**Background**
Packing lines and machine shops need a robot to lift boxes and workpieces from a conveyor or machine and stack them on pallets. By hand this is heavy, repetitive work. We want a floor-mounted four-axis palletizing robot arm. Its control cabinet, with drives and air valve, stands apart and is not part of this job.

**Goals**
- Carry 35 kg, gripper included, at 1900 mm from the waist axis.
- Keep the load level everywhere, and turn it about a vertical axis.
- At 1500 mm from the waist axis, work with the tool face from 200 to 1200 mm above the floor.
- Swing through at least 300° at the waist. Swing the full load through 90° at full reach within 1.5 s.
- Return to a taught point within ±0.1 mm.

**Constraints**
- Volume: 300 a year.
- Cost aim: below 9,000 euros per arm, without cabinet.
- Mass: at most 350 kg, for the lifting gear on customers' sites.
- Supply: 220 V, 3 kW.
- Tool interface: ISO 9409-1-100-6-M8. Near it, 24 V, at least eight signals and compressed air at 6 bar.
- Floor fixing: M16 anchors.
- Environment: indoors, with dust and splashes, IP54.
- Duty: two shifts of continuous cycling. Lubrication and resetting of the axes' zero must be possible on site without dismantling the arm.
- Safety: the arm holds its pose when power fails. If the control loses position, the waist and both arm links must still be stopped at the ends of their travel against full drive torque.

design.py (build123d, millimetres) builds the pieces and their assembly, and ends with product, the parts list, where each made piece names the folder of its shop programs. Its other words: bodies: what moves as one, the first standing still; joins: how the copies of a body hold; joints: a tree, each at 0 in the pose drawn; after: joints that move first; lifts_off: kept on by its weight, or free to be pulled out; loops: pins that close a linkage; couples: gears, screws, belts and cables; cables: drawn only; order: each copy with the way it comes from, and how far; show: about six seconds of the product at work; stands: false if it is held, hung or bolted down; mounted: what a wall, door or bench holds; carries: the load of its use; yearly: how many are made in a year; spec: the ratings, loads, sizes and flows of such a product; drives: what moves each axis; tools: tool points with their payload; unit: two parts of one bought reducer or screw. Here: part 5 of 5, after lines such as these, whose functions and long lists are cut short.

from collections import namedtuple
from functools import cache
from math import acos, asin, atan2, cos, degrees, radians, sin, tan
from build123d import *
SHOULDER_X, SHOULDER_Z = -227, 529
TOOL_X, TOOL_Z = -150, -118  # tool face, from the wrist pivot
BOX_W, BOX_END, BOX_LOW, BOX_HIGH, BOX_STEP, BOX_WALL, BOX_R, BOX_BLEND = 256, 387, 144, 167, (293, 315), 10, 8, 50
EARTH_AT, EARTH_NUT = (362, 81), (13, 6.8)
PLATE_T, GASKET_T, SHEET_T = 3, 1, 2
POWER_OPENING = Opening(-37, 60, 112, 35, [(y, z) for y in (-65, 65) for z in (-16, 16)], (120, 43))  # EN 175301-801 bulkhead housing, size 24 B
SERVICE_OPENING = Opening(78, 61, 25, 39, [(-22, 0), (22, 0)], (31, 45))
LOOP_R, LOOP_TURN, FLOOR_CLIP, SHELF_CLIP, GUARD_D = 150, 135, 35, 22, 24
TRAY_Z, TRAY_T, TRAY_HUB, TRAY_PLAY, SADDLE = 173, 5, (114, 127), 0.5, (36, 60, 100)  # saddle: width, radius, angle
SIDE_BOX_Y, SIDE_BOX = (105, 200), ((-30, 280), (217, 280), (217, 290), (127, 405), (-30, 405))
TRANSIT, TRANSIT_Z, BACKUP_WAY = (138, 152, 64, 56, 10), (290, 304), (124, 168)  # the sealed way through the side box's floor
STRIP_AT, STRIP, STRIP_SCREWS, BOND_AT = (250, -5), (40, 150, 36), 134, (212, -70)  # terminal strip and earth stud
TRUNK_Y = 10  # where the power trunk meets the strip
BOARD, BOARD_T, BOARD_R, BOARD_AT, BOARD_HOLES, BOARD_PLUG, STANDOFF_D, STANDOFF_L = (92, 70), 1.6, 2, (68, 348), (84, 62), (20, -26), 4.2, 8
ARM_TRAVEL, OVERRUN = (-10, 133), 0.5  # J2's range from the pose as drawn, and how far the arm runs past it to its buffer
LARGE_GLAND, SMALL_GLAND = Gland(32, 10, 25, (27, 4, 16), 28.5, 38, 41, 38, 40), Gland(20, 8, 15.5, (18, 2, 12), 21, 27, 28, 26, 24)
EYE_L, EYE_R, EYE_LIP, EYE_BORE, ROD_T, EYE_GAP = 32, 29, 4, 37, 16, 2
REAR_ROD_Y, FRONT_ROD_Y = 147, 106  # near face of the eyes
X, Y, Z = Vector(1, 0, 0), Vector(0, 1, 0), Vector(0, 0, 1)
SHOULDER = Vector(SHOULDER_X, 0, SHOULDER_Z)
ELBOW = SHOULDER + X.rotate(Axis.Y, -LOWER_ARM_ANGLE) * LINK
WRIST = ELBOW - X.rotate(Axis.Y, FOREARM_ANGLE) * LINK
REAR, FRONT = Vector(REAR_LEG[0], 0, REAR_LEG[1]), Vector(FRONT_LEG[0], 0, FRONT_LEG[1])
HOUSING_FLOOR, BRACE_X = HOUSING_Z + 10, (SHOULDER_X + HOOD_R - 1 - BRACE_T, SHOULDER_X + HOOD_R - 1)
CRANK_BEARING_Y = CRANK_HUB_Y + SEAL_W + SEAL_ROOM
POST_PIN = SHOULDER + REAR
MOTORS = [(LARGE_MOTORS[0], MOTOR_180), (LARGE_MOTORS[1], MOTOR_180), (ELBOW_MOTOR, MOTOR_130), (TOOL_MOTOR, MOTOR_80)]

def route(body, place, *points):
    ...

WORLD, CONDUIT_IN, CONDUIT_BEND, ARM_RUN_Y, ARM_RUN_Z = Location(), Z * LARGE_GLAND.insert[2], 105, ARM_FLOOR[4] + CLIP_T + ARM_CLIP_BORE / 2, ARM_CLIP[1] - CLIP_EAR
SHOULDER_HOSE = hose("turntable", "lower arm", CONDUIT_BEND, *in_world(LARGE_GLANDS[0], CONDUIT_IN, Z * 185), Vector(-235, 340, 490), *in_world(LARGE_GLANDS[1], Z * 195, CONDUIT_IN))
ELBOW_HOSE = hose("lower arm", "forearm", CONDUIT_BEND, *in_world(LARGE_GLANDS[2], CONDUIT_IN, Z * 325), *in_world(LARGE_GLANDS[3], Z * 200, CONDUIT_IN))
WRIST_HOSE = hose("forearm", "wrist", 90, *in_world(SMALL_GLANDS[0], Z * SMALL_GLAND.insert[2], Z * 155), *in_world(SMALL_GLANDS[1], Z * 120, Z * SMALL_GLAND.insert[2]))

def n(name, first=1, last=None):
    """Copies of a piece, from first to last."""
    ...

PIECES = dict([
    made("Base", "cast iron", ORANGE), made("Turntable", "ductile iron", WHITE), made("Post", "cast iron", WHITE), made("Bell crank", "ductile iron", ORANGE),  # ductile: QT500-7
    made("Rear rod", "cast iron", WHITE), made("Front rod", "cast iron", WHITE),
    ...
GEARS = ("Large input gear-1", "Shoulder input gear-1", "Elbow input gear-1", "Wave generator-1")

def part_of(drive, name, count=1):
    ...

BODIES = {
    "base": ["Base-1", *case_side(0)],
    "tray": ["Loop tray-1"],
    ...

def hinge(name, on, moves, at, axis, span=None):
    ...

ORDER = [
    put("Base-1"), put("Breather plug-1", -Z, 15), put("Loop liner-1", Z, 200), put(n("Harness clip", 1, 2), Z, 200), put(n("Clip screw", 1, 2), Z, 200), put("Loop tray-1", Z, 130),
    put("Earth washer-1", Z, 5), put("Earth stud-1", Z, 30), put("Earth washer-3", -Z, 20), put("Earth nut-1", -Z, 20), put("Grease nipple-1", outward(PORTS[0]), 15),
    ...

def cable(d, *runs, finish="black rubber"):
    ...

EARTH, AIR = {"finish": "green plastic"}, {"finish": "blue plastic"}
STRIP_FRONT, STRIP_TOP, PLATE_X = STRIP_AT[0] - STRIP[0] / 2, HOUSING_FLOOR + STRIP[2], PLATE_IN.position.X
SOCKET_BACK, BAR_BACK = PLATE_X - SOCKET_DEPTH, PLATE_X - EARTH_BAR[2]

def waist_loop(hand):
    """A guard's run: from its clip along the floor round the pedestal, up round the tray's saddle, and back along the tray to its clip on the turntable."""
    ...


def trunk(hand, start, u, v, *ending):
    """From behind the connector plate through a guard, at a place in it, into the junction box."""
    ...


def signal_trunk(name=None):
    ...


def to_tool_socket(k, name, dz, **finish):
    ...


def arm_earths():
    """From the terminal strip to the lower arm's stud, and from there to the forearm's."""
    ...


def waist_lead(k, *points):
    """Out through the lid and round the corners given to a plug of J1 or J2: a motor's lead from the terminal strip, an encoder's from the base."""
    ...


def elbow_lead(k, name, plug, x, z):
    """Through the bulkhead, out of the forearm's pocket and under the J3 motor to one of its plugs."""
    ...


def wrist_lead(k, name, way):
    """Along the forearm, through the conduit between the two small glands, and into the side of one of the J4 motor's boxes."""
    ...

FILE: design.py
# The controller, the four servo drives, the 24 V supply and the two-channel stop circuit that cuts the drives stand in a cabinet of their own, 3.0 kVA;
#   each rail has its breaker or fuse there.
# Motor rails, 220 V three-phase from drives 1 to 4: J1 and J2 16 A (35 A peak) on 2.5 mm2, J3 8 A (21 A peak) on 1 mm2, J4 4 A (6 A peak) on 0.5 mm2.
#   Power socket, power trunk (21 cores, 18 across), terminal strip in the sealed junction box; from there one unbroken cable to each motor: 13, 13, 10 and 8 across.
# Brake rail, 24 V from the cabinet's four brake outputs, 1 A each (J4 0.5 A): two cores in each motor's cable; the service socket frees the brakes for rescue.
# Encoder rail, 5 V 0.2 A from each drive, with its data pair: one unbroken screened cable of three pairs from the encoder socket to each motor.
#   The screens end on the socket's screen frame and on the plugs' shells.
# Backup rail, 3.6 V 0.2 mA from the battery board (primary cells, a diode each, a resettable fuse): one lead down to the encoder socket, then a pair in each encoder's cable.
# Tool rail, 24 V 2 A and ten signals from the cabinet's I/O: one unbroken cable from the signal socket to the tool socket. Air, 6 bar, runs beside it; its valve is outside.
# Earth: the power socket's earth contact to the earth bar; from there a wire to the base's stud, and a core of the power trunk to the strip, the turntable's stud and each motor;
#   a 2.5 mm2 wire from the strip to the lower arm's stud and on to the forearm's; the J4 motor's core earths the wrist. Toothed washers bond connector plate and junction cover.
# The forearm holds no joint of any cable. The lines are drawn in with their crimped contacts, which then click into the plugs; the glands' inserts are slit to go round them.
# In the waist two steel spring guards carry the lines and bend on R74. The power trunk is loose, greased high-flex cores, drawn as one
CABLES = [
    cable(18, trunk(-1, (SOCKET_BACK, *POWER_OPENING[:2]), 0, 0, (202, -TRUNK_Y, X), (STRIP_FRONT, -TRUNK_Y, X))),
    *(cable(GUARD_D, waist_loop(hand), finish="steel") for hand in (-1, 1)),
    cable(LARGE_GLAND.conduit, SHOULDER_HOSE), cable(LARGE_GLAND.conduit, ELBOW_HOSE), cable(SMALL_GLAND.conduit, WRIST_HOSE),
    waist_lead(0, 48, (205, 0, 385)), waist_lead(1, 150, (170, 0, 509)),
    waist_lead(2, 42, (140, -107, 322), (-36, -107, 322), (-36, -103, SHOULDER_Z)),
    waist_lead(3, 60, (150, -124, 334), (-46, -124, 326), (-46, -124, 470), (-60, -227, SHOULDER_Z)),
    elbow_lead(0, None, 4, -142, -12), elbow_lead(2, "J3", 5, -134, 6), wrist_lead(1, None, 0), wrist_lead(3, "J4", 1), to_tool_socket(4, "tool", -3), to_tool_socket(5, "air", 6, **AIR),
    cable(4, signal_trunk(), route("turntable", WORLD, ((203, 130, 238), (-0.3, 1, 0.3)), ((165, 172, 252), (-1, 0.1, 0.1)), ((*BACKUP_WAY, TRANSIT_Z[0] - 4), Z), ((*BACKUP_WAY, TRANSIT_Z[1] + 3), Z), ((106, 170, 326), -X),
                                   ((BOARD_AT[0] + BOARD_PLUG[0], SIDE_BOX_Y[1] + GASKET_T + SHEET_T - STANDOFF_L - BOARD_T, BOARD_AT[1] + BOARD_PLUG[1]), Y))),
    cable(5, route("base", WORLD, ((SOCKET_BACK, *SERVICE_OPENING[:2]), -X), ((325, 42, 60), -Y), ((SOCKET_BACK, 6, 60), X))),
    cable(4, route("base", WORLD, ((SOCKET_BACK, -80, 55), -X), ((336, -58, 38), (0, 1, -0.5)), ((BAR_BACK, -35, 31), X)), **EARTH),
    cable(4, route("base", WORLD, ((BAR_BACK, 55, 31), -X), ((345, 58, 70), Z), ((EARTH_AT[0] - 9, EARTH_AT[1] - 4, BOX_HIGH - BOX_WALL - 1), Z)), **EARTH),
    cable(4, route("turntable", WORLD, ((STRIP_AT[0] - 8, -58, STRIP_TOP), Z), ((STRIP_AT[0] - 23, -61, STRIP_TOP + 17), (-1, -0.2, 0)), ((BOND_AT[0], BOND_AT[1] + 6, STRIP_TOP), -Z),
                   ((BOND_AT[0], BOND_AT[1] + 6, HOUSING_FLOOR + 1), -Z)), **EARTH),
    *arm_earths()]

TOOL_POINT = WRIST + Vector(TOOL_X, 0, TOOL_Z)
AXES = (("J1", "base", "turntable", Vector(), Z, [-170, 170]),
        ("J2", "turntable", "lower arm", SHOULDER, -Y, list(ARM_TRAVEL)),  # -5 to +138, drawn at +5
        ("J3", "lower arm", "forearm", ELBOW, -Y, [-79.6, 17.4]),  # -62 to +35, drawn at +17.6
        ("J4", "wrist", "flange", TOOL_POINT, Z, [-360, 360]))
# The controller also keeps the forearm between 25 degrees above level and 95 below, just inside its two buffers;
# each range is given alone, simplified. It limits J3's own angle by safe soft limits, and holds the tool to 1.2 g with the rated load, for the J1 and J4 bearings' sake.
# Rated and peak N m, degrees a second, ratio. The reducers set the torques, but for J3's rated one. At J1 and J3 the motor rides on the carrier, which makes 121 into 120.
RATINGS = ((1225, 3060, 198, 120), (1225, 3060, 148, 121), (575, 1500, 248, 120), (82, 178, 222, 80))
OUTPUTS = ("Large reducer carrier-1", "Large reducer carrier-2", "Elbow reducer carrier-1", "Wave gear output-1")

product = {
    "name": "Four-axis palletizing robot, 35 kg, 1900 mm",
    "yearly": 300,
    "pieces": PIECES,
    "bodies": BODIES,
    "joins": [  # seals, dowels (m6), grommets, inserts and buffers are sold to grip, and the standoffs clinch by a knurled head; all are drawn at the size of their seats
        *([seal, seat, "press"] for seal, seat in zip(["Flange seal-1", *n("Pivot seal", 1, 3)], ["Seal ring-1", "Wrist-1", "Wrist-1", "Bell crank-1"])),
        *([*part_of(k, "reducer seal"), *part_of(k, "reducer case"), "press"] for k in range(3)),
        *([*part_of(k, "input seal"), seat, "press"] for k, seat in enumerate(("Turntable-1", "Turntable-1", "Forearm-1"))), ["Waist seal-1", "Base-1", "press"],
        *([dowel, "Turntable-1", "press"] for dowel in n("Post dowel", 1, 2)), ["Flange dowel-1", "Wave gear output-1", "press"], ["Stop buffer-1", "Stop pin-1", "press"], ["Stop buffer-2", "Turntable-1", "press"],
        *([clip, seat, "snap"] for clip, seat in zip(n("Circlip", 1, 4), 2 * ["Rear rod-1"] + 2 * ["Front rod-1"])), ["Hub circlip-1", "Bell crank-1", "snap"],
        *([standoff, "Side cover-1", "press"] for standoff in n("Standoff", 1, 4)), ["Lid grommet-1", "Junction cover-1", "snap"], ["Transit grommet-1", "Turntable-1", "press"],
        *([f"{soft}-{k}", f"{seat}-{k}", "press"] for soft, seat, count in (("Gland insert", "Gland", 4), ("Lead insert", "Lead gland", 2), ("Forearm buffer", "Buffer core", 2)) for k in range(1, count + 1))],
    "joints": [
        *({**hinge(*axis), **({"after": {"J2": 68}} if axis[0] == "J3" else {})} for axis in AXES),  # J3 has its whole range with the lower arm leaning forward
        {**hinge("tray", "base", "tray", Z * TRAY_Z, Z, [angle / 2 for angle in AXES[0][5]]), "lifts_off": True},
        hinge("crank pivot", "lower arm", "crank", ELBOW + Y * CRANK_BEARING_Y, Y), hinge("wrist pivot", "forearm", "wrist", WRIST, Y),
        hinge("post pin", "turntable", "rear rod", POST_PIN + Y * (REAR_ROD_Y + EYE_L / 2), Y), hinge("crank pin", "crank", "front rod", ELBOW + FRONT + Y * (FRONT_ROD_Y + EYE_L / 2), Y),
        *(hinge(f"J{k + 1} rotor", on, f"J{k + 1} rotor", MOTORS[k][0].position, AXES[k][4]) for k, on in enumerate(("turntable", "turntable", "forearm", "wrist")))],
    "loops": [{"between": ["rear rod", "crank"], "at": list(ELBOW + REAR + Y * (REAR_ROD_Y + EYE_L / 2)), "axis": list(Y)},
              {"between": ["front rod", "wrist"], "at": list(WRIST + FRONT + Y * (FRONT_ROD_Y + EYE_L / 2)), "axis": list(Y)}],
    "couples": [{"follows": f"J{k + 1} rotor", "drive": f"J{k + 1}", "ratio": sign * RATINGS[k][3], "between": [GEARS[k], OUTPUTS[k]], "unit": True} for k, sign in enumerate((1, 1, 1, -1))]
    + [{"follows": "tray", "drive": "J1", "ratio": 0.5, "cable": True}],
    "drives": [{"joint": f"J{k + 1}", "by": part_of(k, "motor") + part_of(k, "motor shaft"), "rated": rated, "peak": peak, "speed": speed, "brake": True} for k, (rated, peak, speed, _) in enumerate(RATINGS)],
    "tools": [{"on": "Tool flange-1", "at": list(TOOL_POINT), "payload_kg": 35}],
    "carries": [{"on": ["Tool flange-1"], "newtons": 345}],
    "cables": CABLES,
    "order": ORDER,
    "show": [{"move": {"J2": 75, "J3": -25}, "seconds": 1.3}, {"move": {"J2": 35, "J3": -15}, "seconds": 0.8}, {"move": {"J1": 100, "J4": -180}, "seconds": 1.3},
             {"move": {"J2": 92, "J3": -58}, "seconds": 1.1}, {"move": {"J2": 35, "J3": -15}, "seconds": 0.8}, {"move": {"J1": 0, "J2": 0, "J3": 0, "J4": 0}, "seconds": 1.3}],
    "stands": False,
    "mounted": ["Base-1"],
    "spec": {"grams": 300000, "volts": 220, "watts": 3000, "ip": 54, "mates": [["Tool flange-1", "PCD 100"]]}}
